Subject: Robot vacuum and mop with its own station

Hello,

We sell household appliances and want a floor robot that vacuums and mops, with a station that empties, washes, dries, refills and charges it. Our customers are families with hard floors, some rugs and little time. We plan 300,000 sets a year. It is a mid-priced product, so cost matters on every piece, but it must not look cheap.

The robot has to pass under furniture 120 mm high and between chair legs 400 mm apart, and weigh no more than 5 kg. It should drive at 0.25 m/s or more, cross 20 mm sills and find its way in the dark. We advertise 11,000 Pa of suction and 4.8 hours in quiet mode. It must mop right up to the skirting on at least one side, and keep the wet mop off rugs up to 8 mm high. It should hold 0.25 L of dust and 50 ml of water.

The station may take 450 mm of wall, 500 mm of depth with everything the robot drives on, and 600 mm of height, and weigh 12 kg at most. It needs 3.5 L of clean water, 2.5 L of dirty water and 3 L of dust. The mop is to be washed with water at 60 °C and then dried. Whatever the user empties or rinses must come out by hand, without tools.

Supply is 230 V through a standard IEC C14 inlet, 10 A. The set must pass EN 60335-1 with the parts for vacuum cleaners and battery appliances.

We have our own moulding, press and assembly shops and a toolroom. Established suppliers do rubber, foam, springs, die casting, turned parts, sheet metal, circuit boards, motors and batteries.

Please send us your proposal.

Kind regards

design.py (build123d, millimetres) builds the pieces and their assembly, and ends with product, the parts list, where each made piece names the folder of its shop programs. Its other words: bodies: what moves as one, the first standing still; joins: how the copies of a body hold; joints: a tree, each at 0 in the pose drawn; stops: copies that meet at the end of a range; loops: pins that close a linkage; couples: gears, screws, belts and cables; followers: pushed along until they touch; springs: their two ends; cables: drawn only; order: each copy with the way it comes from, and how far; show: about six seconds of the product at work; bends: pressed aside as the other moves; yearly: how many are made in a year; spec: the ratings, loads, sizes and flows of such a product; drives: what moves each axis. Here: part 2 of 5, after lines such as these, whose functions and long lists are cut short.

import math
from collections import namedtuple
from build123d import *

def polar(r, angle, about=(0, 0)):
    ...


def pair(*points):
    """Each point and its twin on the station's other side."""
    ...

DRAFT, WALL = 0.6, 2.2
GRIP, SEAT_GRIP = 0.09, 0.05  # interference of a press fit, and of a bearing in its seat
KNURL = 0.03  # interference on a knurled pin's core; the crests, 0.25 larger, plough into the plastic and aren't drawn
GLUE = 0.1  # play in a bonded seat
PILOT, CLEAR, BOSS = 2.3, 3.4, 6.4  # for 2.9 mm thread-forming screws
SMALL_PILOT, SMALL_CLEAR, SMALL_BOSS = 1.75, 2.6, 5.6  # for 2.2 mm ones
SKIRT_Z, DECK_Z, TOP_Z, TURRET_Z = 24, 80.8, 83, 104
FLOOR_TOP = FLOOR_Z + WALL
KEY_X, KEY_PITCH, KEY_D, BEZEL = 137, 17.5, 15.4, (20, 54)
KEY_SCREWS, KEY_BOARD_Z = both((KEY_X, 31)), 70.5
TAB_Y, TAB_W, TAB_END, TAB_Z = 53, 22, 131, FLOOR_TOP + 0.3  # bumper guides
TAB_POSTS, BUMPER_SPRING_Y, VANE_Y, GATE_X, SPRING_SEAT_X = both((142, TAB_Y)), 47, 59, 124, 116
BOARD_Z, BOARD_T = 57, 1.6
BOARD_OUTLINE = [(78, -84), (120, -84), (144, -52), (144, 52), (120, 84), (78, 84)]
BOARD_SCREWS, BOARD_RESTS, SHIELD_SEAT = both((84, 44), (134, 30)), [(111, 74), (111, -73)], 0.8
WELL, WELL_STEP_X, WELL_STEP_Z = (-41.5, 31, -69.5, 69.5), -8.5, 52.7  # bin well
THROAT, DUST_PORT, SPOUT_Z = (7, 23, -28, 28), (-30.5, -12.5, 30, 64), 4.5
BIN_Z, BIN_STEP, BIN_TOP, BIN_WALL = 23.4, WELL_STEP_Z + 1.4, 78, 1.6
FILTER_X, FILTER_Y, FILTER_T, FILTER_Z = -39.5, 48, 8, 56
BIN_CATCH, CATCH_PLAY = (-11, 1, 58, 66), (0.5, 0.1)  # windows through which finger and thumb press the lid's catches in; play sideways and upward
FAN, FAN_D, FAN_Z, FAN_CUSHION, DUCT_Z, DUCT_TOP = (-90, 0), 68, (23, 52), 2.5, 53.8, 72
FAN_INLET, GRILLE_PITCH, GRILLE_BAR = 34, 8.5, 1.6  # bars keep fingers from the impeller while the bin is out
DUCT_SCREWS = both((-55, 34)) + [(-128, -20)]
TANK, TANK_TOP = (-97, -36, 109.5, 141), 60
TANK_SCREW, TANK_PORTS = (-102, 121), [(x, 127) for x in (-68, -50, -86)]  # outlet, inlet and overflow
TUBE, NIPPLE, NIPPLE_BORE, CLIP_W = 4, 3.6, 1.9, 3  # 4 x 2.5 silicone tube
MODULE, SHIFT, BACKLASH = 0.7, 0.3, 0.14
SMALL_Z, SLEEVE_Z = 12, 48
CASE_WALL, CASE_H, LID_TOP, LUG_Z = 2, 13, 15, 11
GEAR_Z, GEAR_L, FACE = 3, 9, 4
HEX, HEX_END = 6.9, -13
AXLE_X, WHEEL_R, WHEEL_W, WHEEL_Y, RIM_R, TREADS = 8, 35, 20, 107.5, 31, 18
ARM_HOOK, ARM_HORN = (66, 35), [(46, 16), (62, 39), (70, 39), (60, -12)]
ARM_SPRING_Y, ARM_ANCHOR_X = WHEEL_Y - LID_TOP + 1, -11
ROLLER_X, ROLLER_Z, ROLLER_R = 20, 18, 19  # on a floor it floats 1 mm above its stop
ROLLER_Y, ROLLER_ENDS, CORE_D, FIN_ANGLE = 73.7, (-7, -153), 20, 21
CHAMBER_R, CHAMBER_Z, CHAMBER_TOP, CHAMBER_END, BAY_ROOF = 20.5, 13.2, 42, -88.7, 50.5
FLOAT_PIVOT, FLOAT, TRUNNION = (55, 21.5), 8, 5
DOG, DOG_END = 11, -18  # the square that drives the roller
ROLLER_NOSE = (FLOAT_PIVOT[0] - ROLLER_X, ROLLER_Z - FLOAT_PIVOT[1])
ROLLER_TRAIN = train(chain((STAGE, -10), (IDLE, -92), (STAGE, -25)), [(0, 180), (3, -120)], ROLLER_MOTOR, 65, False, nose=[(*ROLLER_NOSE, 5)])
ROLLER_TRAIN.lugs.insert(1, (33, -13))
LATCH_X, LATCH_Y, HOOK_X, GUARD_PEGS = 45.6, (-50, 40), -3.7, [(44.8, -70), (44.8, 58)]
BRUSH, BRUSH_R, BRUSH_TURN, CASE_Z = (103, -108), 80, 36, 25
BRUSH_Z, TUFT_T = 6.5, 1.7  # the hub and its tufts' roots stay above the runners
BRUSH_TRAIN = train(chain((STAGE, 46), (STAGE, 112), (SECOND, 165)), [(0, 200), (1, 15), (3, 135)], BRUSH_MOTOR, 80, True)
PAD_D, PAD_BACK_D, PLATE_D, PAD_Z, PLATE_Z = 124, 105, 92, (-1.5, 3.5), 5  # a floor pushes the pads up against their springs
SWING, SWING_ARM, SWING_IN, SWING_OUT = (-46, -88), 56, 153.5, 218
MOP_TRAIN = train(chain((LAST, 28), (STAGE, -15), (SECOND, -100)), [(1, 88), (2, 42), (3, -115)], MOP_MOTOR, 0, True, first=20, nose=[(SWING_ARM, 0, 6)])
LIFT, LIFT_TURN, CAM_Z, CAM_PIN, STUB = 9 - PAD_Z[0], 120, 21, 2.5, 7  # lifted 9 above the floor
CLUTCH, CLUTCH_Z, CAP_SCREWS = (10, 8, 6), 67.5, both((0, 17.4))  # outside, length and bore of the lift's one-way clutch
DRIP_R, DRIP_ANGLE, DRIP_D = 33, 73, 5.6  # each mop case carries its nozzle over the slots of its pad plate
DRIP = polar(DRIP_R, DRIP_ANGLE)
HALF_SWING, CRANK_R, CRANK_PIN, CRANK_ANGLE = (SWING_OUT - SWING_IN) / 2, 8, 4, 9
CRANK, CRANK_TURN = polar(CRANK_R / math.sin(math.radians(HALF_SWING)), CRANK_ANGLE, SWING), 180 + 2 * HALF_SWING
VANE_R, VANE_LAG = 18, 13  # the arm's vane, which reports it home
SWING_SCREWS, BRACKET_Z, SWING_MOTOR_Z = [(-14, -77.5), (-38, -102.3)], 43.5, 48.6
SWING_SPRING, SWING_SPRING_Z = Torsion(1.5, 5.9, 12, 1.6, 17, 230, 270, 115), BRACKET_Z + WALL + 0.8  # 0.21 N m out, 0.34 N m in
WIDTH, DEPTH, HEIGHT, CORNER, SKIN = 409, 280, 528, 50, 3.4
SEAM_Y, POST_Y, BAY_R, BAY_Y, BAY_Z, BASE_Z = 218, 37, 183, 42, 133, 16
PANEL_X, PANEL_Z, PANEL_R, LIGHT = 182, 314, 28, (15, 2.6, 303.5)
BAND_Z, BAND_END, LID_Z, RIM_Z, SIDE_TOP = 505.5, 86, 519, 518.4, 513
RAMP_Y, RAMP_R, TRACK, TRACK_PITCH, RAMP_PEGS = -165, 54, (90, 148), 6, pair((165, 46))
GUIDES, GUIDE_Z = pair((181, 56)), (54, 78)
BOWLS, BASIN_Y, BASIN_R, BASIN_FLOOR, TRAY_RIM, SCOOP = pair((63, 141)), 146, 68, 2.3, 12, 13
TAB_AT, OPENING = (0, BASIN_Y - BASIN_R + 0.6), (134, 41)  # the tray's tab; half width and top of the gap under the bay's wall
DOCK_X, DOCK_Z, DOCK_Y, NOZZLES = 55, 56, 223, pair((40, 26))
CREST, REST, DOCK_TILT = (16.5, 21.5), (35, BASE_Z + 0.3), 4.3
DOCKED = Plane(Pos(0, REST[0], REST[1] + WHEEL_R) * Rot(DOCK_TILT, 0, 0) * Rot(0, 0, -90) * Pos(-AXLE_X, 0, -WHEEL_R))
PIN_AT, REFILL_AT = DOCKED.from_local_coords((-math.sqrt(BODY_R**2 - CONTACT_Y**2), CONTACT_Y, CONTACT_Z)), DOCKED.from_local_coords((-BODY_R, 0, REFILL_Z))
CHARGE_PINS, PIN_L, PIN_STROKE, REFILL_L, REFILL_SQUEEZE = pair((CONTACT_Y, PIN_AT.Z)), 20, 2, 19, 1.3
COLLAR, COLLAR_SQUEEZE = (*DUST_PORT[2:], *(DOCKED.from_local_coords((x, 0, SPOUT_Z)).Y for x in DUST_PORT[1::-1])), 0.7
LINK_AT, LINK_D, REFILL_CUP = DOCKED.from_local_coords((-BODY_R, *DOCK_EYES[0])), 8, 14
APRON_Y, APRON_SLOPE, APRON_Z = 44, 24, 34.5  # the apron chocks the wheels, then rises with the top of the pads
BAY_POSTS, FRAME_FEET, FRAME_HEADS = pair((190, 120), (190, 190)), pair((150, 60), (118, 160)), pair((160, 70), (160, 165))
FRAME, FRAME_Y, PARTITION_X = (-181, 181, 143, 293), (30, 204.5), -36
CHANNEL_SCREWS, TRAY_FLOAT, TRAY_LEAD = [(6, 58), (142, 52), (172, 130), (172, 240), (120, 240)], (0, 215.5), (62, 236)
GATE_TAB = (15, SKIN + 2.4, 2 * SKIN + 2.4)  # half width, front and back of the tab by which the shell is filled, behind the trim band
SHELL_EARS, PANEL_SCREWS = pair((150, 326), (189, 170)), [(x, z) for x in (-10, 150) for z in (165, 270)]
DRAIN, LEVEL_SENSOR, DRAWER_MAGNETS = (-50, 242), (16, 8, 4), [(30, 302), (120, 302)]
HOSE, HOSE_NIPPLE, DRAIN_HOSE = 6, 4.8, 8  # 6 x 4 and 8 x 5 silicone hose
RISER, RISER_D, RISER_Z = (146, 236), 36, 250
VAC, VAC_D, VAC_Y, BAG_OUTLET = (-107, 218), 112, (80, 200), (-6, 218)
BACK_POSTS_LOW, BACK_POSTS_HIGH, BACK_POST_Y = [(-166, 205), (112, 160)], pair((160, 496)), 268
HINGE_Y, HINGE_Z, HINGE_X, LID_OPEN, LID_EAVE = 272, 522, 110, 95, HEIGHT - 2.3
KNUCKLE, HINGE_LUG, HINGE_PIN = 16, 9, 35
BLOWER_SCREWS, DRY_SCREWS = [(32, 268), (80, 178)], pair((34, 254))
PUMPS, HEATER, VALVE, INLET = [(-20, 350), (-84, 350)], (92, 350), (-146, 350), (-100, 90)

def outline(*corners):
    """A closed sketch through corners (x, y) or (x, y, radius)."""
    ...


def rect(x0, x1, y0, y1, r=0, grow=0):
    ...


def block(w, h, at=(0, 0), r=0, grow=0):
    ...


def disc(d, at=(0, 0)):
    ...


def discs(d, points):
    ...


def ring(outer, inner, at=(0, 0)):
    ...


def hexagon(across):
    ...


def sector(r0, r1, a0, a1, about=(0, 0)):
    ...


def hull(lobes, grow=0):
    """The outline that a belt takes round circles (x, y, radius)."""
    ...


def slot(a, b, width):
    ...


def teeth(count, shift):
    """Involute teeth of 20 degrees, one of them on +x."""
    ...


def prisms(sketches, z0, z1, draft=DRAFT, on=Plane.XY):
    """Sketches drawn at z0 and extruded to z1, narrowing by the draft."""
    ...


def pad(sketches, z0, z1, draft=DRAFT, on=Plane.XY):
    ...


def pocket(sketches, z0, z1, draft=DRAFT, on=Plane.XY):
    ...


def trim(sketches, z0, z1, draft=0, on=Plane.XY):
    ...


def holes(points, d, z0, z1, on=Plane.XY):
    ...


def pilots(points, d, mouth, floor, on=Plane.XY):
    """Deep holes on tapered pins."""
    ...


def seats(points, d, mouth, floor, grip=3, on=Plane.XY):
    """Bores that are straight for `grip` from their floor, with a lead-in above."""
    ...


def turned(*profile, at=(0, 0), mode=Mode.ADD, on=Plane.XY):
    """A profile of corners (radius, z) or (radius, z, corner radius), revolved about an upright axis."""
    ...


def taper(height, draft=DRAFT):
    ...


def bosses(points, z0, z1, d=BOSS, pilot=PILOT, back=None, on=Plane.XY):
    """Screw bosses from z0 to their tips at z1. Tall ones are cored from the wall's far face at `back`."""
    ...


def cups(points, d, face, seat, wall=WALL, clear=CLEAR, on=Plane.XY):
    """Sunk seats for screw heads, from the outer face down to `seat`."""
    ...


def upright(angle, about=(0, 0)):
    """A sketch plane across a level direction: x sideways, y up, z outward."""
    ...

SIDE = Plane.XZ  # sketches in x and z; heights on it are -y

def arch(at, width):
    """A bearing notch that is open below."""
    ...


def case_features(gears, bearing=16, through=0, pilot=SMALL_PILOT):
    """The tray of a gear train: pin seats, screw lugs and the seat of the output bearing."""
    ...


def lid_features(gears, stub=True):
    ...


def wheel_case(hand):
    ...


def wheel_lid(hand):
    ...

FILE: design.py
def make_left_wheel_case():
    return wheel_case(1)


def make_right_wheel_case():
    return wheel_case(-1)


def make_left_wheel_lid():
    return wheel_lid(1)


def make_right_wheel_lid():
    return wheel_lid(-1)


def hex_hub(end, turn=0):
    """The socket and screw seat of a piece that sits on an output gear and clamps its bearing's inner ring. The hexagon carries the torque, not the screw."""
    pocket(Rot(0, 0, turn) * hexagon(HEX + 0.1), -3, HEX_END - 0.15)
    holes([(0, 0)], CLEAR, HEX_END, HEX_END - 2)
    pocket(disc(7), end, HEX_END - 2)


def make_wheel_hub():
    inner, outer = -1, -1 - WHEEL_W
    with BuildPart() as hub:
        turned((0, -3), (5.2, -3), (5.6, outer + 2), (RIM_R - 2.3, outer + 2), (RIM_R - 2, inner), (RIM_R, inner), (RIM_R - 0.3, outer), (0, outer))
        pad([Rot(0, 0, a) * rect(5, RIM_R - 2, -0.7, 0.7) for a in range(0, 360, 60)], outer + 2, outer + 11)
        hex_hub(outer)
    return hub.part


def make_tyre():
    inner, outer = -1, -1 - WHEEL_W
    middle, step = (inner + outer) / 2, 360 / TREADS
    with BuildPart() as tyre:
        turned((RIM_R, inner), (WHEEL_R - 0.4, inner), (WHEEL_R, middle), (WHEEL_R - 0.4, outer), (RIM_R - 0.3, outer))
        for end, stagger in ((inner, 0), (outer, step / 2)):
            pocket([Rot(0, 0, k * step + stagger) * rect(WHEEL_R - 1.9, WHEEL_R + 2, -2, 2) for k in range(TREADS)], end, middle, 1)
    return tyre.part


def make_brush_case():
    with BuildPart() as case:
        case_features(BRUSH_TRAIN)
    return case.part


def make_brush_lid():
    with BuildPart() as lid:
        lid_features(BRUSH_TRAIN)
        pad(disc(4, (BOARD_RESTS[1][0] - BRUSH[0], BOARD_RESTS[1][1] - BRUSH[1])), LID_TOP, BOARD_Z - CASE_Z)  # takes the push on the main board's plugs
    return lid.part


def make_brush_hub():
    end = BRUSH_Z - CASE_Z
    with BuildPart() as hub:
        turned((0, -3), (5.2, -3), (5.6, end + 2.5), (12, end + 2.5), (13, end), (0, end))
        pad(block(40, 7, r=1), end, end + 2.5, 2)
        pad([rect(x * 6, x * 19, y * 2, y * 3.5) for x in (1, -1) for y in (1, -1)], end, end - TUFT_T, 0)  # channels for the tufts
        hex_hub(end, -BRUSH_TURN)
    return hub.part


def bristle_tuft():
    with BuildPart() as tuft:
        pad(outline((6, BRUSH_Z), (21, BRUSH_Z), (BRUSH_R, 0.2), (BRUSH_R, -1), (20, BRUSH_Z - TUFT_T), (6, BRUSH_Z - TUFT_T)), -5, 5, 0, SIDE)
        trim(outline((6, -2), (22, -2), (BRUSH_R, -4.5), (BRUSH_R, 4.5), (22, 2), (6, 2)), 0, BRUSH_Z + 1)
    return tuft.part


# ================================================================ robot: roller
def make_roller_case():
    with BuildPart() as case:
        case_features(ROLLER_TRAIN, through=2)
    return case.part


def make_roller_lid():
    with BuildPart() as lid:
        lid_features(ROLLER_TRAIN)
        pad(disc(8, ROLLER_NOSE), LID_TOP, LID_TOP + 0.6, 0)
        pad(disc(TRUNNION, ROLLER_NOSE), LID_TOP, LID_TOP + 3.2, 0)
        pocket(disc(2.4, ROLLER_NOSE), CASE_H, LID_TOP + 1.8)
    return lid.part


CHAMBER_SCREWS = [(ROLLER_X + x, ROLLER_Z - y) for x, y in ROLLER_TRAIN.lugs[:2]]
CHAMBER_EARS = (6.5, 4.2)  # their thickness; the one inside the chamber buries its screw's point


def vault(r):
    return hull([(ROLLER_X, ROLLER_Z, r), (ROLLER_X, -20, r + 0.6)]) & rect(-20, 60, CHAMBER_Z, 60)


def make_roller_chamber():
    left, right, flange = ROLLER_Y, CHAMBER_END, CHAMBER_Z + 2
    ear_x, ear_z = CHAMBER_SCREWS[1]
    with BuildPart() as room:
        pad(vault(CHAMBER_R), -left, -right, 0, SIDE)
        trim(rect(-20, 60, right + 2, left - 2), CHAMBER_Z, 60, DRAFT)
        pocket(rect(-5, 7, left - CHAMBER_EARS[0], left), 60, CHAMBER_Z, DRAFT)
    with BuildPart() as combs:
        pad([block(7, 1.4, (31, y)) for y in range(-75, 64, 6)], 42, 28)
        add(room.part, mode=Mode.INTERSECT)
        holes([(ROLLER_X, ROLLER_Z)], 2 * ROLLER_R + 0.4, -left, -right, SIDE)
    with BuildPart() as chamber:
        pad(vault(CHAMBER_R + 2), -left, -right, 0, SIDE)
        pad(rect(*THROAT, 5, 2.6), 33, CHAMBER_TOP)
        pad(rect(40, 52.5, right + 6, left - 6, 2), CHAMBER_Z, flange, 0)
        pad(rect(36, ear_x + 3.5, left - CHAMBER_EARS[1], left), CHAMBER_Z, ear_z + 3.5)  # ear for the gear case
        pad(rect(36, FLOAT_PIVOT[0] + 4.5, right, right + 3), CHAMBER_Z, FLOAT_PIVOT[1] + 4.5)
        pad(rect(HOOK_X + 0.1, -1, LATCH_Y[0] - 6, LATCH_Y[1] + 6), CHAMBER_Z, flange, 0)  # lip for the guard's hooks
        pad(disc(8, FLOAT_PIVOT), -right - 1, -right + 0.6, 0, SIDE)
        pad(disc(TRUNNION, FLOAT_PIVOT), -right, -right + 3.2, 0, SIDE)
        add(room.part, mode=Mode.SUBTRACT)
        add(combs.part.solids())
        pocket(rect(*THROAT, 5, 0.2), 30, CHAMBER_TOP)
        pocket(arch((ROLLER_X, ROLLER_Z), 20.3), -left, 6 - left, 0, SIDE)
        pocket(block(10.2, 20, (ROLLER_X, ROLLER_Z - 4.9)), -right, -right - 4, 0, SIDE)
        holes(CHAMBER_SCREWS, SMALL_PILOT, -left, max(CHAMBER_EARS) - left, SIDE)
        pocket([rect(LATCH_X - 1.8, LATCH_X + 1.7, y - 5.2, y + 5.2) for y in LATCH_Y] + discs(2.4, GUARD_PEGS), CHAMBER_Z, flange, 0)
    return chamber.part


def make_roller_guard():
    """It hooks on behind and latches in front; two pegs locate it."""
    low, r, catch = 4.4, CHAMBER_R + 2, CHAMBER_Z + 2.1
    x0, x1, y0, y1 = ROLLER_X - r, ROLLER_X + r, CHAMBER_END, ROLLER_Y - 0.3
    latch = outline((LATCH_X - 0.3, low), (LATCH_X + 1.3, low), (LATCH_X + 1.5, catch), (LATCH_X + 2.5, catch), (LATCH_X + 1.1, catch + 3), (LATCH_X + 0.2, catch + 3))
    hook = outline((HOOK_X - 1.4, low), (HOOK_X - taper(catch - low), low), (HOOK_X, catch), (HOOK_X + 0.8, catch), (HOOK_X - 0.2, catch + 2.5), (HOOK_X - 1.2, catch + 2.5))
    with BuildPart() as arms:
        pad([latch, hook], y0, -y0, 0, SIDE)
        trim([rect(-20, 60, y - 5, y + 5) for y in LATCH_Y], low, catch + 4, DRAFT)
    with BuildPart() as guard:
        pad(rect(x0, x1, y0, y1, 1), low, CHAMBER_Z)
        pocket(rect(x0 + 1.8, x1 - 1.8, y0 + 2, y1 + 5), CHAMBER_Z, low + 1.6)
        pocket(rect(ROLLER_X - 16, ROLLER_X + 16, y0 + 5, y1 - 4, 2), low, low + 1.6, 0)
        pocket(block(10.6, 6, (ROLLER_X, y0)), CHAMBER_Z, ROLLER_Z - 5.1, 0)  # keeps the bearing cap up
        pad([rect(x1 - 1, LATCH_X + 1.2, y - 4.8, y + 4.8) for y in LATCH_Y], low, low + 1.6, 0)
        pad([rect(HOOK_X - 1.4, x0 + 1, y + s * 4.9, y + s * 8) for y in LATCH_Y for s in (1, -1)], low, low + 3, 0)
        add(arms.part.solids())
        pad([slot((x1 - 0.6, y), (x, y), 2.4) - rect(0, x1 - 1, -200, 200) for x, y in GUARD_PEGS], low, CHAMBER_Z - 0.1, 0.5)
        pad(discs(2.2, GUARD_PEGS), CHAMBER_Z - 0.1, CHAMBER_Z + 2, 2)
    return guard.part


CORE_END = CHAMBER_END + 6.2 - ROLLER_Y


def make_roller_dog():
    with BuildPart() as dog:
        pad(disc(10.4), -5, -3, 0)
        pad(block(DOG, DOG, r=1), -5, DOG_END)
        hex_hub(DOG_END)
    return dog.part


def make_roller_core():
    near, far, waist = DOG_END - 0.5, ROLLER_ENDS[1] + 9, DOG_END + 3.5
    r, bay = CORE_D / 2, (near - far - 2.4) / 6
    with BuildPart() as core:
        turned((0, -6.3), (r, -6.3), (r, far), (4, far - 0.2), (4, CORE_END), (0, CORE_END))
        for side in (1, -1):
            pocket([rect(s * 1, s * 12, far + 2.3 + k * bay, far + 0.1 + (k + 1) * bay) for k in range(6) for s in (1, -1)], side * 11, side * 1.2, 1, Plane.YZ)
        pocket(block(DOG, DOG, r=1, grow=0.1), waist, near)
        pocket(block(DOG, DOG, r=1, grow=0.1), waist, -6.3, -5)  # flared, so that the roller swings out at its other end
        seats([(0, 0)], 3 - KNURL, CORE_END, CORE_END + 12.4, 7)
    return core.part


FIN_TWIST = math.degrees((ROLLER_ENDS[0] - ROLLER_ENDS[1]) / 2 * math.tan(math.radians(FIN_ANGLE)) / ROLLER_R)


def chevron(sketch):
    """A section twisted one way to the roller's middle and back again."""
    near, far = ROLLER_ENDS
    half, twist = (near - far) / 2, FIN_TWIST
    side = Solid.extrude_linear_with_rotation(Pos(0, 0, far + half) * sketch.face(), (0, 0, 0), (0, 0, half), twist)
    return [side, side.mirror(Plane.XY.offset(far + half))]


def make_roller_sleeve():
    with BuildPart() as sleeve:
        add([s for a in (0, 180) for s in chevron(Rot(0, 0, a) * rect(CORE_D / 2 + 0.8, ROLLER_R - 0.1, -0.9, 0.9))])
        pad(ring(CORE_D + 3.6, CORE_D + 0.05), *ROLLER_ENDS, 0)
    return sleeve.part


def bristle_row():
    with BuildPart() as row:
        add(chevron(sector(CORE_D / 2 + 1.83, ROLLER_R - 0.2, 84, 96)))
    return row.part


def make_roller_cap():
    with BuildPart() as cap:
        pad(block(10, 10), 2.3, 0, 0)
        pad(disc(13), 2.3, 5.3, 0)
        holes([(0, 0)], 7 - SEAT_GRIP, 5.3, 2.3)  # seat of a 683 bearing
        holes([(0, 0)], 5.4, 2.3, 1.3)
    return cap.part


def make_throat_boot():
    with BuildPart() as boot:
        pad(rect(*THROAT, 5, 2.3), BAY_ROOF, CHAMBER_TOP, 6)
        pocket(rect(*THROAT, 5, 1.3), BAY_ROOF, CHAMBER_TOP, 6)
        pad(rect(*THROAT, 5, 4.5) - rect(*THROAT, 5, 1.3), BAY_ROOF, BAY_ROOF - 0.8, 0)
    return boot.part


def make_throat_gasket():
    with BuildPart() as gasket:
        pad(rect(*THROAT, 5, 3.5) - rect(*THROAT, 5, 0.3), 0, 2, 0)
    return gasket.part


# ================================================================ robot: mop drives
PIVOT, LID_BOSS, DRIP_TOP = (SWING_ARM, 0), 19.4, 9
COIL_ANGLE = 360 * SWING_SPRING.turns + SWING_SPRING.end - SWING_SPRING.start
COIL_RISE = SWING_SPRING.pitch * COIL_ANGLE / 360
SWING_POST_TOP = SWING_SPRING_Z + COIL_RISE + 2


def d_shaft(d, across):
    return disc(d) & rect(-d, across - d / 2, -d, d)


def make_mop_case():
    top = SWING_POST_TOP - CASE_Z
    with BuildPart() as case:
        pad(slot(polar(18, DRIP_ANGLE), DRIP, DRIP_D + 1.4), 0, 2.6)
        case_features(MOP_TRAIN, bearing=26, pilot=SMALL_PILOT + 0.15)  # filled nylon wants the wider pilot
        pad(ring(29.9, 14), -4.4, -6, 0)  # the drag seal is shut in between this floor and the bearing
        pad(disc(9.3, PIVOT), CASE_WALL, top)  # runs in the bracket and carries the swing spring
        pocket(disc(4.25, PIVOT), 0, 10, 0.5)
        pocket(disc(4, PIVOT), 10, top - 11)
        pilots([PIVOT], PILOT + 0.15, top, top - 9)
        pad(disc(DRIP_D, DRIP), 0, -5.6)
        pad(disc(NIPPLE, DRIP), 2.6, DRIP_TOP)
        pocket(disc(NIPPLE_BORE - 0.2, DRIP), DRIP_TOP, -5.6, -DRAFT)
    return case.part


def make_mop_lid():
    tail_angle, face = CRANK_ANGLE + HALF_SWING - (SWING_OUT - 180), -CRANK_PIN / 2 - 0.02
    tail, s = Pos(*PIVOT) * Rot(0, 0, tail_angle), SWING_SPRING
    peg = Pos(*PIVOT) * Rot(0, 0, s.start - (SWING_OUT - 180)) * disc(5, (s.r + s.wire / 2 + 2.45, -11.5))
    with BuildPart() as lid:
        pad(tail * rect(0, 25, face, face - 4), LID_TOP, CASE_H, 0)  # the crank bears on this tail
        pad(tail * rect(6.8, 25, face, face - 4), CASE_H, LUG_Z)
        pad(tail * sector(VANE_R - 0.75, VANE_R + 0.75, -VANE_LAG - 5, 5 - VANE_LAG), LUG_Z, 1.5)
        lid_features(MOP_TRAIN, stub=False)
        pad([disc(30)] + discs(SMALL_BOSS + 0.4, CAP_SCREWS), LID_TOP, LID_BOSS)
        seats([(0, 0)], 26 - SEAT_GRIP, CASE_H, 18)  # seat of a 6803 bearing
        holes([(0, 0)], 23, 18, LID_BOSS)
        pilots(CAP_SCREWS, SMALL_PILOT + 0.15, LID_BOSS, CASE_H + 1.2)
        pad(disc(11.8, PIVOT), LID_TOP, BRACKET_Z - CASE_Z - 0.15, 0)
        holes([PIVOT], 9.2, CASE_H, 20)
        pad(peg, LID_TOP, SWING_SPRING_Z + 3 - CASE_Z)  # takes the swing spring's lower leg
    return lid.part


def lift_sleeve(hand):
    """The mop's output gear. Turned backward, its two ramps screw up the spindle, which the one-way clutch then holds."""
    top, play, start, journal = CAM_Z + LIFT + 3.5, 17.5, 8.2, (17 + SEAT_GRIP) / 2
    with BuildPart() as notch:
        pad(sector(3, 8, -play, LIFT_TURN) + Rot(0, 0, LIFT_TURN) * rect(3, 7.8, -1, CAM_PIN / 2 - 0.09), CAM_Z, top + 1, -DRAFT)
        foot, rise = sector(2.5, 9, start - 1.5 * LIFT_TURN / LIFT, start + 140), LIFT + 3
        add(Pos(0, 0, CAM_Z - 1.5) * Solid.extrude_linear_with_rotation(foot, (0, 0, 0), (0, 0, rise), rise * LIFT_TURN / LIFT), mode=Mode.SUBTRACT)
    with BuildPart() as sleeve:
        pad(teeth(SLEEVE_Z, -SHIFT) - disc(15), GEAR_Z, GEAR_Z + FACE, 0)
        turned((6.25, -3), (journal, -3), (journal, CASE_WALL), (9.7, CASE_WALL), (9.7, GEAR_Z + 1), (8.8, GEAR_Z + FACE), (8.7, CASE_H), (journal, CASE_H), (journal, 18), (7.1, 18), (6.9, top), (4.3, top), (4.1, 16.3), (6.05, 16.3))
        pocket(ring(27, 19.6), GEAR_Z + FACE, GEAR_Z + 2.2, 3)
        add([notch.part, Rot(0, 0, 180) * notch.part], mode=Mode.SUBTRACT)
        if hand < 0:
            mirror(about=Plane.XZ, mode=Mode.REPLACE)
    return sleeve.part


def make_right_lift_sleeve():
    return lift_sleeve(1)


def make_left_lift_sleeve():
    return lift_sleeve(-1)


CAM_PIN_Z, SOCKET = CASE_Z + CAM_Z + CAM_PIN / 2, (8, 17, 22)  # mouth, floor and shoulder of the spindle's socket

CUP_FOOT, CUP_ROOF, CRANK_Z = CASE_Z + 18.15, CAM_PIN_Z + LIFT + 4.5, CASE_Z + LID_TOP + 0.4


def make_mop_spindle():
    with BuildPart() as spindle:
        turned((0, SOCKET[0]), (6, SOCKET[0]), (6, SOCKET[2]), (4, SOCKET[2]), (4, CAM_PIN_Z + 4), (0, CAM_PIN_Z + 4))
        pocket(hexagon(STUB + 0.15), SOCKET[0], SOCKET[1])
        holes([(0, 0)], 4 + GLUE, SOCKET[1], SOCKET[1] + 2)
        pocket(disc(3.2), SOCKET[1] + 2, CAM_PIN_Z - 4)
        holes([(0, CAM_PIN_Z)], CAM_PIN - KNURL, -5, 5, Plane.YZ)
    return spindle.part


def make_lift_cup():
    """Turns with the spindle, whose pin slides in its slots, and carries the clutch's shaft."""
    with BuildPart() as cup:
        turned((7.4, CUP_FOOT), (9.8, CUP_FOOT), (9.55, CUP_ROOF + 2), (4.9, CUP_ROOF + 2), (4.8, CLUTCH_Z - 0.3), (0, CLUTCH_Z - 0.3), (0, CUP_ROOF), (7.2, CUP_ROOF))
        pocket(block(22, CAM_PIN + 0.55), CUP_FOOT, CAM_PIN_Z + LIFT + CAM_PIN / 2 + 0.5)
        holes([(0, 0)], CLUTCH[2] - KNURL, CUP_ROOF, CLUTCH_Z)
    return cup.part


def make_lift_cap():
    """Holds the one-way clutch, which runs free while the pad mops."""
    foot, seat = CASE_Z + LID_BOSS, CLUTCH_Z + CLUTCH[1]
    with BuildPart() as cap:
        pad([slot((0, 0), p, SMALL_BOSS + 0.4) for p in CAP_SCREWS], foot, foot + 2, 0)
        turned((0, foot - 1.1), (11.4, foot - 1.1), (11.4, foot), (12.4, foot), (12.1, CLUTCH_Z + 1.8), (7.1, CLUTCH_Z + 1.8), (7, seat + 1.2), (0, seat + 1.2))
        pocket(disc(21), foot - 1.1, CLUTCH_Z)
        seats([(0, 0)], CLUTCH[0] - SEAT_GRIP, CLUTCH_Z, seat, 7)
        holes([(0, 0)], CLUTCH[2] + 1, seat, seat + 1.2)
        holes(CAP_SCREWS, SMALL_CLEAR, foot, foot + 2)
    return cap.part


def make_drag_seal():
    """A light lip that wipes the spindle."""
    with BuildPart() as seal:
        pad(ring(23.3, 11.7), 0, 1, 0)
    return seal.part


def make_pad_plate():
    r, top, slots = PLATE_D / 2, PLATE_Z + 1.8, 6
    with BuildPart() as plate:
        turned((0, PLATE_Z), (r, PLATE_Z), (r - 0.02, top - 0.8), (r - 0.8, top), (29, top), (27, top + 0.5), (7, top + 0.5), (6, SOCKET[0]), (0, SOCKET[0]))
        pad(hexagon(STUB), SOCKET[0], SOCKET[1])
        pocket([sector(30.5, 36, 360 * k / slots + 7, 360 * (k + 1) / slots - 7) for k in range(slots)], top, PLATE_Z, 2)
        holes([polar(33.2, 360 * k / slots) for k in range(slots)], 2.6, PLATE_Z, top)
        holes([(0, 0)], 4 + GLUE, SOCKET[1], SOCKET[1] - 2)
        pocket(disc(3.6), PLATE_Z, SOCKET[1] - 3.2)
    return plate.part


def make_pad_backing():
    with BuildPart() as backing:
        pad(disc(PAD_BACK_D), PAD_Z[1], PLATE_Z, 0)
    return backing.part


def make_mop_pad():
    with BuildPart() as mop:
        pad(disc(PAD_D), *PAD_Z, 0)
    return mop.part


def make_swing_bracket():
    top, s = BRACKET_Z + WALL, SWING_SPRING
    x, y = SWING[0] + s.leg - 3, SWING[1] - s.r - s.wire / 2
    with BuildPart() as bracket:
        pad(hull([(*SWING, 7.4), (*CRANK, 10), (x, y - 3, 4.2)] + [(*p, 3.1) for p in SWING_SCREWS]), BRACKET_Z, top, 2)
        pad([block(13.6, 15.6, CRANK, 1.5), rect(x - 1.5, x + 1.5, y + 2, y - 6)], top, SWING_MOTOR_Z + 8)
        pad(rect(x - 1.35, x + 1.35, y + 0.05, y - 5.8), SWING_MOTOR_Z + 8, SWING_SPRING_Z + COIL_RISE + 2.5)  # takes the swing spring's upper leg
        pocket(block(10 + GLUE, 12 + GLUE, CRANK), SWING_MOTOR_Z + 8, SWING_MOTOR_Z, 0)  # takes an N20 gearbox
        holes([CRANK], 8.25, BRACKET_Z, SWING_MOTOR_Z)
        holes([SWING], 9.2, BRACKET_Z, top)
        holes(SWING_SCREWS, SMALL_CLEAR, BRACKET_Z, top)
    return bracket.part


def make_swing_crank():
    under, top = CRANK_Z, SWING_MOTOR_Z - 0.4
    with BuildPart() as crank:
        pad(hull([(0, 0, 4.8), (CRANK_R, 0, 2.8)]), under, BRACKET_Z - 0.3, 0)
        pad(disc(8), BRACKET_Z - 0.3, top, 0)  # runs in the bracket
        pad(disc(CRANK_PIN, (CRANK_R, 0)), under, CASE_Z + LUG_Z + 1, 0)
        pocket(d_shaft(3 - GRIP, 2.5 - GRIP), top, under, 0)  # the swing motor's D shaft
    return crank.part


def make_swing_spring():
    """Its close coils are drawn as a ring, simplified."""
    s = SWING_SPRING
    with BuildPart() as spring:
        pad(ring(2 * s.r + s.wire + 0.06, 2 * s.r - s.wire - 0.06), -s.wire / 2 - 0.03, COIL_RISE + s.wire / 2 + 0.03, 0)
        pad(disc(s.wire, (-s.r, 0)), 0, -s.leg, 0, upright(s.start + 90))
        pad(disc(s.wire, (-s.r, COIL_RISE)), 0, s.leg, 0, upright(s.end + 90))
    return spring.part


# ================================================================ robot: air and water
def make_dust_bin():
    step, inner = BIN_STEP, FILTER_X + FILTER_T
    upper, lower = (lambda g: rect(*WELL, 5, g - 0.1)), (lambda g: rect(WELL[0] + 0.55, WELL_STEP_X - 0.3, WELL[2] + 0.55, WELL[3] - 0.55, 4.5, g))
    with BuildPart() as box:
        pad(upper(0), BIN_TOP, step)
        pad(lower(0), step, BIN_Z)
        pocket(upper(-BIN_WALL), BIN_TOP, step + BIN_WALL)
        pocket(lower(-BIN_WALL), step + BIN_WALL, BIN_Z + BIN_WALL)
        pad(rect(*THROAT, 5, 1.6), step + BIN_WALL, step + 12)  # the inlet stands above the dust
        pocket(rect(*THROAT, 5), step, step + 12)
        pad(rect(*DUST_PORT, 3, 3.2) - rect(*DUST_PORT, 3, 2), BIN_Z, FLOOR_TOP, 0)
        pocket(rect(*DUST_PORT, 3, -1), BIN_Z, BIN_Z + BIN_WALL, 0)
        for s in (1, -1):  # guides and rests of the filter
            pad(rect(FILTER_X - 0.4, inner + 1.4, s * (FILTER_Y + 0.4), s * (FILTER_Y + 1.4)) + rect(inner + 0.4, inner + 1.4, s * (FILTER_Y - 2), s * (FILTER_Y + 1)), BIN_TOP, BIN_Z + 1, -0.5)
            pad(rect(FILTER_X - 0.4, inner - 2, s * (FILTER_Y - 6), s * (FILTER_Y - 5)), FILTER_Z, BIN_Z + 1, -0.5)
        pocket(rect(4 - FILTER_Y, FILTER_Y - 4, FILTER_Z + 1.5, DUCT_TOP - 1.5, 2), WELL[0] - 1, FILTER_X, 0, Plane.YZ)
        pocket(rect(*BIN_CATCH), WELL[2] - 1, WELL[3] + 1, 0, SIDE)  # for the lid's catches
        pocket(outline((WELL[0], BIN_Z + 5), (WELL[0], BIN_Z - 1), (WELL[0] + 2.2, BIN_Z - 1)), WELL[2], WELL[3], 0, SIDE)  # lead-in for the duct's gasket
    return box.part


def make_bin_lid():
    top, wells = DECK_Z - 0.1, [block(16, 30, (x, 0), 5) for x in (-16, 4)]
    with BuildPart() as lid:
        pad(rect(*WELL, 5, -0.3), BIN_TOP, top, 2)
        pocket(rect(*WELL, 5, -BIN_WALL - 0.3), BIN_TOP, top - BIN_WALL, 2)
        pad((rect(*WELL, 5, -BIN_WALL - 0.25) - rect(*WELL, 5, -BIN_WALL - 1.5)) - block(30, 2 * FILTER_Y + 4, (WELL[0], 0)), top - BIN_WALL, BIN_TOP - 2, 0)
        pad(block(2, 2 * FILTER_Y - 4, (FILTER_X + FILTER_T / 2, 0)), top - BIN_WALL, BIN_TOP + 0.3, 0)  # keeps the filter in its guides
        for s in (1, -1):
            face, (x0, x1, z0, z1), (side, above) = WELL[3] - BIN_WALL - 0.25, BIN_CATCH, CATCH_PLAY
            pad(rect(x0 - 1, x1 + 1, s * (face - 1.5), s * face), top - BIN_WALL, z0 - 1)  # the catch's arm covers its window from inside
            pad(outline(*[(s * (face + dy), h) for dy, h in ((-0.6, z0 + 0.2), (0.7, z0 + 3), (0.8, z1 - above), (-0.6, z1 - above))]), x0 + side, x1 - side, 0, Plane.YZ)
        pad([block(16, 30, (x, 0), 5, 1.4) for x in (-16, 4)], top - BIN_WALL, top - 9)  # finger wells
        pocket(wells, top, top - 7.5)
    return lid.part


def make_emptying_flap():
    with BuildPart() as flap:
        pad(rect(DUST_PORT[0] - 1.7, DUST_PORT[1] - 0.3, DUST_PORT[2] + 0.3, DUST_PORT[3] - 0.3, 3), BIN_Z - 1, BIN_Z, 0)  # bonded along its rear edge
    return flap.part


def duct_plan(inset=0):
    x = WELL[0] - 2.4
    return outline((x + 3 * inset, -FILTER_Y + inset), (x - 5, -FILTER_Y + inset), (FAN[0] + 20, -27 + inset), (FAN[0] - 27 + inset, -27 + inset, 22 - inset), (FAN[0] - 27 + inset, 27 - inset, 22 - inset), (FAN[0] + 20, 27 - inset), (x - 5, FILTER_Y - inset), (x + 3 * inset, FILTER_Y - inset))


def make_fan_duct():
    with BuildPart() as duct:
        pad(duct_plan(), DUCT_Z, DUCT_TOP)
        pad([slot(DUCT_SCREWS[2], (FAN[0] - 20, -10), 9)], DUCT_Z, DUCT_Z + 2, 0)
        pocket(duct_plan(1.8), DUCT_TOP, DUCT_Z + 2)
        pocket(disc(FAN_INLET, FAN) - [block(FAN_D, GRILLE_BAR, (FAN[0], FAN[1] + k * GRILLE_PITCH)) for k in (-1, 0, 1)], DUCT_Z, DUCT_Z + 2, 0)
        holes(DUCT_SCREWS, CLEAR, DUCT_Z, DUCT_Z + 2)
    return duct.part


def make_duct_lid():
    with BuildPart() as lid:
        pad(duct_plan(), DUCT_TOP, DUCT_TOP + 1.8, 2)
        pad((duct_plan(1.9) - duct_plan(3.6)) & rect(-200, WELL[0] - 4, -60, 60), DUCT_TOP, DUCT_TOP - 1.5, 0)
    return lid.part


def make_fan_cushion():
    with BuildPart() as cushion:
        pad(ring(52, 36), 0, FAN_CUSHION, 0)
    return cushion.part


def make_duct_gasket():
    with BuildPart() as gasket:
        pad(rect(-FILTER_Y, FILTER_Y, DUCT_Z, DUCT_TOP + 1.8, 1) - rect(3 - FILTER_Y, FILTER_Y - 3, DUCT_Z + 3, DUCT_TOP - 1.2, 1), 0, 4, 0)
    return gasket.part


def make_water_tank():
    with BuildPart() as tank:
        pad(rect(*TANK, 8), FLOOR_TOP, TANK_TOP)
        pocket(rect(*TANK, 8, -1.9), TANK_TOP, FLOOR_TOP + 1.8)
    return tank.part


def make_water_tank_lid():
    with BuildPart() as lid:
        pad(rect(*TANK, 8, -0.4) + slot(TANK_SCREW, (TANK_SCREW[0] + 9, TANK_SCREW[1] + 2), 8), TANK_TOP, TANK_TOP + 1.6, 2)
        holes([TANK_SCREW], CLEAR, TANK_TOP, TANK_TOP + 1.6)
        pad(rect(*TANK, 8, -1.95) - rect(*TANK, 8, -3.1), TANK_TOP, TANK_TOP - 1.5, 0)
        pad(discs(NIPPLE + 0.1, TANK_PORTS), TANK_TOP + 1.6, TANK_TOP + 6.5)
        pad(disc(NIPPLE + 0.1, TANK_PORTS[0]), TANK_TOP, TANK_TOP - 5)  # for the dip tube
        pilots(TANK_PORTS, NIPPLE_BORE, TANK_TOP - 5, TANK_TOP + 6.5)
    return lid.part


def make_board_shield():
    top = BOARD_Z + BOARD_T
    shape = lambda g: rect(90, 130, -40, 40, 4, g)
    with BuildPart() as shield:
        pad(shape(0), top + 5, top + 7.6, 2)
        pocket(shape(-1.2), top + 5, top + 6.4, 2)
        pad([slot(p, (110, p[1] * 0.7), 10) - shape(-0.6) for p in BOARD_SCREWS], top + 5, top + 6.2, 0)
        cups(BOARD_SCREWS, 5.2, top + 6.2, top + SHIELD_SEAT, SHIELD_SEAT, SMALL_CLEAR)
    return shield.part


def make_main_board():
    with BuildPart() as board:
        pad(outline(*BOARD_OUTLINE), 0, BOARD_T, 0)
        holes(BOARD_SCREWS, 2.7, 0, BOARD_T)
    return board.part


def make_button_board():
    with BuildPart() as board:
        pad(block(20, 72, (KEY_X, 0)), 0, BOARD_T, 0)
        holes(KEY_SCREWS, 2.7, 0, BOARD_T)
    return board.part


ARM_SPRING_L = AXLE_X + ARM_HOOK[0] - 7 - ARM_ANCHOR_X
SPRINGS = {"arm": (0.8, 9, 26, 38, ARM_SPRING_L, "hooks"), "pad": (0.7, 11.4, 6, 32, 19.3, "closed"), "bumper": (0.4, 6, 7, 24, TAB_END - SPRING_SEAT_X, "closed")}  # wire, outside, coils, free, fitted, ends


def coil(kind):
    wire, outer, _, _, fitted, _ = SPRINGS[kind]
    with BuildPart() as spring:
        pad(ring(outer, outer - 2 * wire), 0, fitted, 0)
    return spring.part


def make_arm_spring():
    return coil("arm")


def make_pad_spring():
    return coil("pad")


def make_bumper_spring():
    return coil("bumper")


# ================================================================ station: skin
def tower(inset=0):
    """The tower's plan. Its sides carry the draft of shell and back cover, which part at SEAM_Y."""
    x = WIDTH / 2 - inset
    return outline((2.2 - x, inset, CORNER - inset), (x - 2.2, inset, CORNER - inset), (x, SEAM_Y), (x - 0.6, DEPTH - inset, DEPTH - SEAM_Y - 2 - inset), (0.6 - x, DEPTH - inset, DEPTH - SEAM_Y - 2 - inset), (-x, SEAM_Y))


def ahead(y):
    return rect(-300, 300, -300, y)


def behind(y):
    return rect(-300, 300, y, 400)


def panel_outline(gap=0):
    x, z = PANEL_X + gap, PANEL_Z + gap
    return outline((-x, BAY_Z - 10), (x, BAY_Z - 10), (x, z, PANEL_R), (-x, z, PANEL_R))


def seam_tongues(grow=0):
    """The shell's rear edges, which the back cover laps and holds in."""
    return [rect(s * (WIDTH / 2 - SKIN - 2 * grow), s * (WIDTH / 2 - SKIN + 1.4 + grow), 0.5 - 2 * grow, SIDE_TOP + grow) for s in (1, -1)]


def make_outer_shell():
    half, front, back = GATE_TAB
    with BuildPart() as shell:
        pad((tower() - tower(SKIN)) & ahead(SEAM_Y - 0.2), 0.5, SIDE_TOP, 0)
        pocket(panel_outline(0.4), 1, -POST_Y, 0, SIDE)
        pocket(ahead(POST_Y), 0, BAY_Z, 0)
        pocket(outline((-5, BAND_Z), (BAND_END, BAND_Z, 6), (BAND_END, HEIGHT), (-5, HEIGHT)), -210, 210, 0, Plane.YZ)
        pad(seam_tongues(), 0.2 - SEAM_Y, -SEAM_Y - 5, on=SIDE)
        pad(outline((SKIN, BAND_Z - SKIN), (back, BAND_Z - SKIN + 0.1), (back, SIDE_TOP), (front, SIDE_TOP), (front, BAND_Z), (SKIN, BAND_Z)), -half, half, 0, Plane.YZ)
        with BuildPart(mode=Mode.PRIVATE) as posts:
            bosses(SHELL_EARS, -1.5, -FRAME_Y[0], on=SIDE)
            pad([rect(-60, 60, z - 0.8, z + 0.8) for z in (345, 420, 480)], -1.5, -9, on=SIDE)  # ribs
            trim(tower(SKIN - 0.01), 0, HEIGHT)
        add(posts.part.solids())
    return shell.part


def make_trim_band():
    with BuildPart() as band:
        pad((tower(SKIN) - tower(SKIN + 2.2)) & ahead(BAND_END + 6), BAND_Z - 9, LID_Z, 0)
        trim(rect(-210, 210, BAND_Z - 8, LID_Z - 0.2), -BAND_END - 6, 0, DRAFT, SIDE)
        pocket([block(10, 3, (68, 512), 1.4), disc(2.4, (81, 512))], 0, -SKIN - 0.5, 3, SIDE)
        pocket(rect(-GATE_TAB[0] - 0.3, GATE_TAB[0] + 0.3, BAND_Z - 10, BAND_Z), 0, -GATE_TAB[2], 0, SIDE)
    return band.part


def make_front_panel():
    with BuildPart() as panel:
        pad((tower() - tower(SKIN)) & ahead(POST_Y), BAY_Z, PANEL_Z + 1, 0)
        trim(panel_outline(-0.4), 1, -POST_Y, on=SIDE)
        pocket(block(*LIGHT[:2], (0, LIGHT[2]), 1.2), 1, -4, 0, SIDE)
        with BuildPart(mode=Mode.PRIVATE) as posts:
            bosses(PANEL_SCREWS, -1.5, 4.5 - FRAME_Y[0], on=SIDE)
            trim(tower(SKIN - 0.01), 0, HEIGHT)
        add(posts.part.solids())
    return panel.part


def make_light_guide():
    with BuildPart() as guide:
        pad(block(*LIGHT[:2], (0, LIGHT[2]), 1.2), 0, -SKIN, 0, SIDE)
        pad(block(*LIGHT[:2], (0, LIGHT[2]), 1.2, 2.5), -SKIN, -SKIN - 1.6, 2, SIDE)
    return guide.part


def make_station_lid():
    under, skirt, r = HEIGHT - 3, SIDE_TOP + 0.5, 3.2
    with BuildPart() as knuckles:
        pad([block(KNUCKLE, 2 * r + 0.1, (s * HINGE_X, HINGE_Y)) for s in (1, -1)], LID_EAVE, HINGE_Z - r)
        trim(outline((HINGE_Y - r - 0.2, HEIGHT), (HINGE_Y - r, HINGE_Z - r, r - 0.1), (HINGE_Y + r, HINGE_Z - r, r - 0.1), (HINGE_Y + r + 0.2, HEIGHT)), -WIDTH / 2, WIDTH / 2, on=Plane.YZ)
    with BuildPart() as lid:
        pad(tower(), skirt, HEIGHT)
        fillet(lid.faces().sort_by(Axis.Z)[-1].edges(), 1.5)
        pocket(tower(2.4), skirt, under)
        pocket(outline((-5, BAND_Z), (BAND_END + 0.2, BAND_Z), (BAND_END, LID_Z, 5), (-5, LID_Z)), -210, 210, 0, Plane.YZ)  # finger gap over the trim band
        pocket(behind(SEAM_Y - 2), skirt, LID_Z, 3)
        pocket(behind(HINGE_Y - 8), LID_Z, LID_EAVE, 3)  # room to swing
        pad([rect(x - 0.7, x + 0.7, 8, 250) for x in (-140, -45, 45, 140)] + [rect(-190, 190, y - 0.7, y + 0.7) for y in (70, 160, 240)], under, under - 4)
        add(knuckles.part.solids())
        holes([(HINGE_Y, HINGE_Z)], 3.2, -HINGE_X - KNUCKLE, HINGE_X + KNUCKLE, Plane.YZ)
    return lid.part


BACK_Y, BACK_TOP = SEAM_Y + 0.7, 516.8


def make_back_cover():
    with BuildPart() as cover:
        pad((tower() - tower(SKIN)) & behind(BACK_Y), 0.5, BACK_TOP, 0)
        pocket(seam_tongues(0.2), -SEAM_Y, -SEAM_Y - 6.2, on=SIDE)
        pocket(behind(HINGE_Y), HINGE_Z - 11, BACK_TOP, 0)  # the lid's rear edge swings down here
        with BuildPart(mode=Mode.PRIVATE) as seats:
            pad(discs(13, BACK_POSTS_LOW + BACK_POSTS_HIGH), -DEPTH, -BACK_POST_Y, on=SIDE)
            pad(block(104, 38, (0, 470), 8), -DEPTH, 22 - DEPTH, 2, SIDE)
            pad(discs(BOSS + 0.4, [(INLET[0] + s * 20, INLET[1]) for s in (1, -1)]), -DEPTH, 11 - DEPTH, on=SIDE)
            pad((block(60, 60, (INLET[0], INLET[1] - 10), 10) - block(60, 60, (INLET[0], INLET[1] - 10), 10, -2)) & behind(INLET[1] - 14), -DEPTH, 36 - DEPTH, on=SIDE)  # drip hood over the inlet
            trim(tower(1), 0, HEIGHT)
        add(seats.part.solids())
        pocket(discs(8, BACK_POSTS_LOW + BACK_POSTS_HIGH), -DEPTH, -BACK_POST_Y - 2.4, on=SIDE)
        holes(BACK_POSTS_LOW + BACK_POSTS_HIGH, CLEAR, -BACK_POST_Y, -DEPTH, SIDE)
        pilots([(INLET[0] + s * 20, INLET[1]) for s in (1, -1)], PILOT, -DEPTH, 9.5 - DEPTH, SIDE)
        pocket(block(99, 33, (0, 470), 6), -DEPTH, 19.5 - DEPTH, 2, SIDE)  # carrying grip
        pocket([block(27.6, 20.1, INLET, 1)] + [block(4, 60, (x, 230), 1.9) for x in range(-120, -30, 9)] + [block(4, 40, (x, 410), 1.9) for x in range(30, 120, 9)], -DEPTH, 4 - DEPTH, 2, SIDE)
    return cover.part


RAMP = [(RAMP_Y, 2.6, 3.0), (-12, 3.2, 10.5), (POST_Y, 10, BASE_Z)]  # y, height at the sides and in the middle
TRACK_LINE = [(RAMP_Y + 6, 3.9), (-28, 12), CREST, (CREST[0] + 8, REST[1]), (POST_Y, REST[1])]


def ramp_top(drop):
    """The ramp with its two raised tracks, lowered by `drop`."""
    sections = [Plane.XZ.offset(-y) * outline((-210, -9), (210, -9), (210, side - drop), (168, middle - drop), (-168, middle - drop), (-210, side - drop)) for y, side, middle in RAMP]
    line = outline((TRACK_LINE[0][0], -9), (POST_Y, -9), *[(y, z - drop) for y, z in TRACK_LINE[::-1]])
    with BuildPart() as tracks:
        pad(line, -200, 200, 0, Plane.YZ)
        trim([rect(s * (TRACK[0] + drop), s * (TRACK[1] - drop), TRACK_LINE[0][0] + drop, 50) for s in (1, -1)], 0, 30, 4)
    return [Solid.make_loft([s.outer_wire() for s in sections], True), *tracks.part.solids()]


def track_height(y):
    (y0, z0), (y1, z1) = next(span for span in zip(TRACK_LINE, TRACK_LINE[1:]) if y <= span[1][0])
    return z0 + (z1 - z0) * (y - y0) / (y1 - y0)


def make_ramp():
    x = WIDTH / 2 - 1.5
    shape = lambda g: outline((g - x, RAMP_Y + g, RAMP_R - g), (x - g, RAMP_Y + g, RAMP_R - g), (x - g, POST_Y - 0.2 - g), (g - x, POST_Y - 0.2 - g))
    ribs = [rect(k - 0.7, k + 0.7, -200, 50) for k in (-180, -122, -60, 0, 60, 122, 180)] + [rect(-210, 210, k - 0.7, k + 0.7) for k in (-75, -15)]
    with BuildPart() as under:
        add(ramp_top(3.1))
        trim((shape(2.3) & (rect(-190, 190, RAMP_Y + 30, 50) + behind(-3))) - ribs, 0, 30, DRAFT)
    with BuildPart() as ramp:
        add(ramp_top(0))
        trim(shape(0), 0, 30, DRAFT)
        grooves = [outline((y - 1.6, track_height(y - 1.6) + 0.3), (y - 0.6, track_height(y) - 0.8), (y + 1.2, track_height(y) - 0.8), (y + 1.6, track_height(y + 1.6) + 0.3)) for y in range(RAMP_Y + 12, int(CREST[0]) - 2, TRACK_PITCH)]
        for s in (1, -1):
            pocket(grooves, s * (TRACK[0] + 3), s * (TRACK[1] - 3), 0, Plane.YZ)
        add(under.part.solids(), mode=Mode.SUBTRACT)
        pad([rect(px - 9, px + 9, POST_Y - 1.5, py + 5, 0) for px, py in RAMP_PEGS], 0, WALL, 0)  # tongues that hook under the base
        pad([ring(8, 4, p) for p in RAMP_PEGS], WALL, WALL + 5, 0)
    return ramp.part


def bowls(grow=0):
    """The basin in which both pads are washed."""
    return slot(*[(x, BASIN_Y) for x, _ in BOWLS], 2 * (BASIN_R + grow))


def basin(grow=0):
    """The basin with its sump, which lies under the jets and grips the drain hose."""
    return bowls(grow) + rect(-DOCK_X, DOCK_X, BASIN_Y, DOCK_Y + 1, 0, grow) + slot(DRAIN, (DRAIN[0], BASIN_Y), DRAIN_HOSE + 0.4 + 2 * grow)


def dust_channel(grow=0):
    """From the robot's emptying port, round the basin, to the riser."""
    start, front, end, (inner, outer) = COLLAR[0] - 3 - grow, APRON_Y + 2 - grow, RISER[1] + RISER_D / 2 + grow, (RISER[0] + s * (RISER_D / 2 + grow) for s in (-1, 1))
    return outline((start, front), (outer, front, 74 + grow), (outer, end, 17 + grow), (inner, end, 17 + grow), (inner, BASIN_Y), (start, BASIN_Y)) - bowls(3.3 - grow)


def apron(inset=0, drop=0):
    """The raised deck that walls the basin in and roofs the dust channel."""
    near, far = (DOCKED.from_local_coords((x, 0, SPOUT_Z + COLLAR_SQUEEZE)) for x in (0, -100))
    rise, slope = (far.Z - near.Z) / (far.Y - near.Y), math.tan(math.radians(APRON_SLOPE))
    knee = (near.Z - BASE_Z + slope * APRON_Y - rise * near.Y) / (slope - rise)
    line = [(APRON_Y - 4, BASE_Z - 4 * slope), (knee, near.Z + rise * (knee - near.Y)), (near.Y + (APRON_Z - near.Z) / rise, APRON_Z), (DEPTH, APRON_Z)]
    shape = (bay_room(2.5 - inset) & behind(APRON_Y - 3)) + rect(-146, 146, 100, DOCK_Y + 1, 20, -inset) + dust_channel(2.7 - inset)
    with BuildPart(mode=Mode.PRIVATE) as raised:
        pad(shape - [rect(-SCOOP, SCOOP, 0, BASIN_Y - 40, 0, inset), rect(-DOCK_X - 0.3, DOCK_X + 0.3, BASIN_Y + 40, DEPTH, 0, inset)], BASE_Z - 1 - drop, APRON_Z + 1)
        trim(outline((line[0][0], 0), (DEPTH, 0), *[(y, z - drop) for y, z in line[::-1]]), -WIDTH / 2, WIDTH / 2, on=Plane.YZ)
    return raised.part


def make_station_base():
    deck, top = BASE_Z - 3, APRON_Z + 0.5
    shape = lambda g: tower(SKIN + 0.2 + g) & behind(POST_Y + g)
    ribs = [rect(-210, -120, y - 1.1, y + 1.1) for y in (104, 142, 178)] + [rect(x - 1.1, x + 1.1, BASIN_Y, DEPTH) for x in (-80, 80)]
    with BuildPart() as hollow:
        pad(shape(2.4), 0, deck)
        add(apron(2.4, 2.7))
        pocket([basin(2)] + ribs, top, 0)
        pocket(dust_channel(2.2) - dust_channel(-0.35), top, 2.2)
        pocket(discs(BOSS + 0.6, CHANNEL_SCREWS), top, 4.8)
        pocket(discs(11.8, RAMP_PEGS), top, WALL + 0.1)
    with BuildPart() as base:
        pad(shape(0), 0, BASE_Z)
        add(apron())
        with BuildPart(mode=Mode.PRIVATE) as collar:  # the robot's spout lands on it
            pad(rect(*COLLAR, 3, 2.8), BASE_Z, BASE_Z + 12)
            trim(rect(*DUST_PORT, 0, 6), SPOUT_Z + COLLAR_SQUEEZE, -10, 0, DOCKED)
        add(collar.part)
        add(hollow.part.solids(), mode=Mode.SUBTRACT)
        pocket(basin(), top, BASIN_FLOOR)
        pad(ring(7.4, 4 + GLUE, TRAY_FLOAT), BASIN_FLOOR, BASIN_FLOOR + 2.5, 0)
        pad(disc(RISER_D + 4, RISER), APRON_Z, APRON_Z + 8)
        seats([RISER], RISER_D - 3 * GRIP, APRON_Z + 8, APRON_Z)
        holes([RISER], RISER_D - 6, APRON_Z - 2.7, APRON_Z)
        pocket(rect(COLLAR[0], COLLAR[1], COLLAR[2], COLLAR[3] - 1.4, 3), BASE_Z + 10, BASE_Z, 1)
        seats(RAMP_PEGS, 8 - GRIP, 0, WALL + 5, 4)
        pocket(discs(8 - GRIP, RAMP_PEGS), WALL + 5, deck)
        pocket([rect(px - 9.3, px + 9.3, POST_Y - 1, POST_Y + 4) for px, _ in RAMP_PEGS], 0, WALL + 0.1, 0)
        pocket(discs(CLEAR, BAY_POSTS) + [block(10, 6, TRAY_LEAD, 1)], deck, BASE_Z, 0)
        pad(discs(BOSS, DRY_SCREWS), deck, BASE_Z - 10)
        pilots(DRY_SCREWS, PILOT, BASE_Z, BASE_Z - 10)
        pilots(CHANNEL_SCREWS, PILOT, 4.8, BASE_Z - 2)
    return base.part


def make_channel_cover():
    """Screwed on, so that a blocked channel can be cleared."""
    ears = [slot(p, q, 9.6) for p, q in zip(CHANNEL_SCREWS, [(COLLAR[0], 58), (132, 66), *[(RISER[0], y) for _, y in CHANNEL_SCREWS[2:]]])]
    with BuildPart() as cover:
        pad(dust_channel(1.1) + ears, 0.2, 2.2, 2)
        pad(dust_channel(-0.3) - dust_channel(-1.7), 2.2, 3.7, 0)
        cups(CHANNEL_SCREWS, 6.2, 0.2, 3.2, 1.6)
    return cover.part


def bay_room(grow=0):
    return (disc(2 * (BAY_R + grow), (0, BAY_Y)) & behind(BAY_Y)) + rect(-BAY_R - grow, BAY_R + grow, POST_Y - 1, BAY_Y)


BAY_HOLES = [(p, 8) for p in CHARGE_PINS] + [((0, REFILL_AT.Z), REFILL_CUP), ((LINK_AT.X, LINK_AT.Z), LINK_D)]


def make_bay():
    roof = BAY_Z + 2.5
    with BuildPart() as bay:
        pad((tower(SKIN + 0.3) & ahead(200)) + (bay_room(3) & behind(100)), roof, BAY_Z, 2)
        pad(((bay_room(2.6) - bay_room(-1.2)) & behind(POST_Y)) + [rect(s * BAY_R, s * 210, POST_Y - 0.9, POST_Y + 2.9) & tower(SKIN + 0.3) for s in (1, -1)], BAY_Z, BASE_Z, 0.55)
        bosses(BAY_POSTS, BAY_Z, BASE_Z, back=roof)
        add(apron(-0.5), mode=Mode.SUBTRACT)
        pocket(rect(-OPENING[0], OPENING[0], 150, 260), BASE_Z, OPENING[1], 3)  # drying air
        pocket(rect(25, 115, -10, FRAME_Y[0] - 7, 6), BAY_Z, roof, 0)  # fingers pull the front panel from below
        pocket(rect(-DOCK_X - 0.1, DOCK_X + 0.1, 150, 260), BASE_Z, DOCK_Z + 0.1, 0)
        pad(discs(6.6, GUIDES), BAY_Z, GUIDE_Z[1] + 0.2, 0.5)
        pocket(discs(12, GUIDES), BASE_Z, GUIDE_Z[1] + 0.2, 0)
        pocket(discs(4.2, GUIDES), roof, GUIDE_Z[1] + 15.5, 0.5)
        seats(GUIDES, GUIDE_PIN[0] - KNURL, GUIDE_Z[1], GUIDE_Z[1] + 12.5, 8)
        for at, d in BAY_HOLES:
            holes([at], d + GLUE, -200, -240, SIDE)
        holes(FRAME_FEET, CLEAR, BAY_Z, roof)
    return bay.part


def make_guide_roller():
    with BuildPart() as roller:
        turned((1.6, 0), (3.6, 0), (4.8, 7), (4.6, GUIDE_Z[1] - GUIDE_Z[0]), (1.8, GUIDE_Z[1] - GUIDE_Z[0]), (1.6, 7))
    return roller.part


GUIDE_PIN = (3.05, 36, 5.3, 1.4)  # shank, its length, head, its height; the tip is knurled


def make_guide_pin():
    d, length, head, height = GUIDE_PIN
    with BuildPart() as pin:
        turned((0, -height), (head / 2, -height, 0.4), (head / 2, 0), (d / 2, 0), (d / 2, length - 0.4), (d / 2 - 0.4, length), (0, length))
    return pin.part


def make_dock_block():
    y, low = -DOCK_Y, BASE_Z + 0.1
    with BuildPart() as dock:
        pad(rect(-DOCK_X, DOCK_X, low, DOCK_Z), y - 5, y, on=SIDE)
        pocket(rect(-DOCK_X, DOCK_X, low, DOCK_Z, 0, -2), y - 5, y - 2.2, on=SIDE)
        pad(rect(-DOCK_X + 0.5, DOCK_X - 0.5, 41, DOCK_Z - 0.5, 2) - rect(-DOCK_X + 2.5, DOCK_X - 2.5, 43, DOCK_Z - 2.5, 1), y, y + 2.5, on=SIDE)
        pad([rect(s * (DOCK_X - 2), s * (DOCK_X - 0.1), low + 0.1, DOCK_Z - 0.1) for s in (1, -1)], y, y + 5.5, on=SIDE)  # cheeks out to the bay's wall
        pad(disc(16.4, (DOCK_Y + 6.4, 48.2)) & rect(0, DOCK_Y + 0.5, 0, DOCK_Z), 2 - DOCK_X, DOCK_X - 2, 0, Plane.YZ)  # the beacon's rounded bar
        pad([rect(x - 5, x + 5, low + 0.3, 41.5) for x, _ in NOZZLES], y, y + 1.5, 2, SIDE)
        pad(discs(6.4, NOZZLES), y, y + 9, on=SIDE)
        pad(discs(HOSE_NIPPLE, NOZZLES), y - 2.2, y - 12, on=SIDE)
        pilots(NOZZLES, 2.4, y - 12, y + 6.5, SIDE)
        holes(NOZZLES, 1.3, y + 6, y + 9, SIDE)  # the jets reach under the pads
        pocket([block(5, 16, (x, 29), 2) for x in range(-20, 21, 8)], y, y - 3, 0, SIDE)
        pocket(discs(3.5, pair((46, 48), (12, 48))), y + 3, y - 3, on=SIDE)  # beams of the beacon
    return dock.part


def make_wash_tray():
    floor, knob = BASIN_FLOOR + WALL, 3.5
    pad_level = lambda y: DOCKED.origin.Z + (y - DOCKED.origin.Y) * math.tan(math.radians(DOCK_TILT))
    shape = lambda g: bowls(-0.6 - g) - block(22, 24, TRAY_FLOAT, 5, g)
    with BuildPart() as tray:
        pad(shape(0), TRAY_RIM, BASIN_FLOOR)
        pocket(shape(2), TRAY_RIM, floor)
        pocket([block(2, 8, (s * x, BASIN_Y + BASIN_R)) for x in range(18, 53, 5) for s in (1, -1)], TRAY_RIM, floor)  # a comb strains what runs to the sump; blocked, the rim spills there
        for centre in BOWLS:
            spokes = [Pos(*centre) * Rot(0, 0, a) for a in range(30, 390, 60)]
            pad([s * rect(8, 58, -1.3, 1.3) for s in spokes], floor, 28, 0.5)
            pocket(disc(PAD_D - 4, (DOCKED.to_local_coords(Vector(*centre, 20)).X, centre[0])), -knob, 20, 0, DOCKED)  # the ribs rise with the pads
            knobs = [polar(r, a, centre) for a in range(30, 390, 60) for r in range(12, 58, 7)]
            add([s for p in knobs for s in prisms(disc(2.1, p), pad_level(p[1]) - knob - 0.3, pad_level(p[1]), 4)])  # scrubbing knobs
        pad(block(24, 8, (0, TAB_AT[1] + 6.2), 0, 1.4) - block(24, 8, (0, TAB_AT[1] + 6.2), 0, 0.05), floor, floor + 4, 0)
    return tray.part

def make_tray_tab():
    """The blue tab by which the tray is lifted out."""
    y = TAB_AT[1] + 2.2
    with BuildPart() as tab:
        pad(outline((-12, 4.5), (12, 4.5), (12, 14), (14.5, 24.5, 1), (-14.5, 24.5, 1), (-12, 14)), -y, -y - 2, 0, SIDE)
        pad(rect(-12, 12, 4.5, 13) - rect(-10.5, 10.5, 6, 11.5), -y - 2, -y - 8, DRAFT, SIDE)
        pad(rect(-13, 13, 22.6, 24.2), -y, -y + 2, 2, SIDE)
    return tab.part


# ================================================================ station: inside
def chambers():
    """The rooms of bag and fan."""
    return rect(*FRAME, 10.4, -2.4) - rect(PARTITION_X - 0.6, PARTITION_X + 0.6, 0, HEIGHT) - [rect(PARTITION_X - 7.5, PARTITION_X, z - 0.6, z + 0.6) for z in (VAC[1] - 20, VAC[1] + 20)]
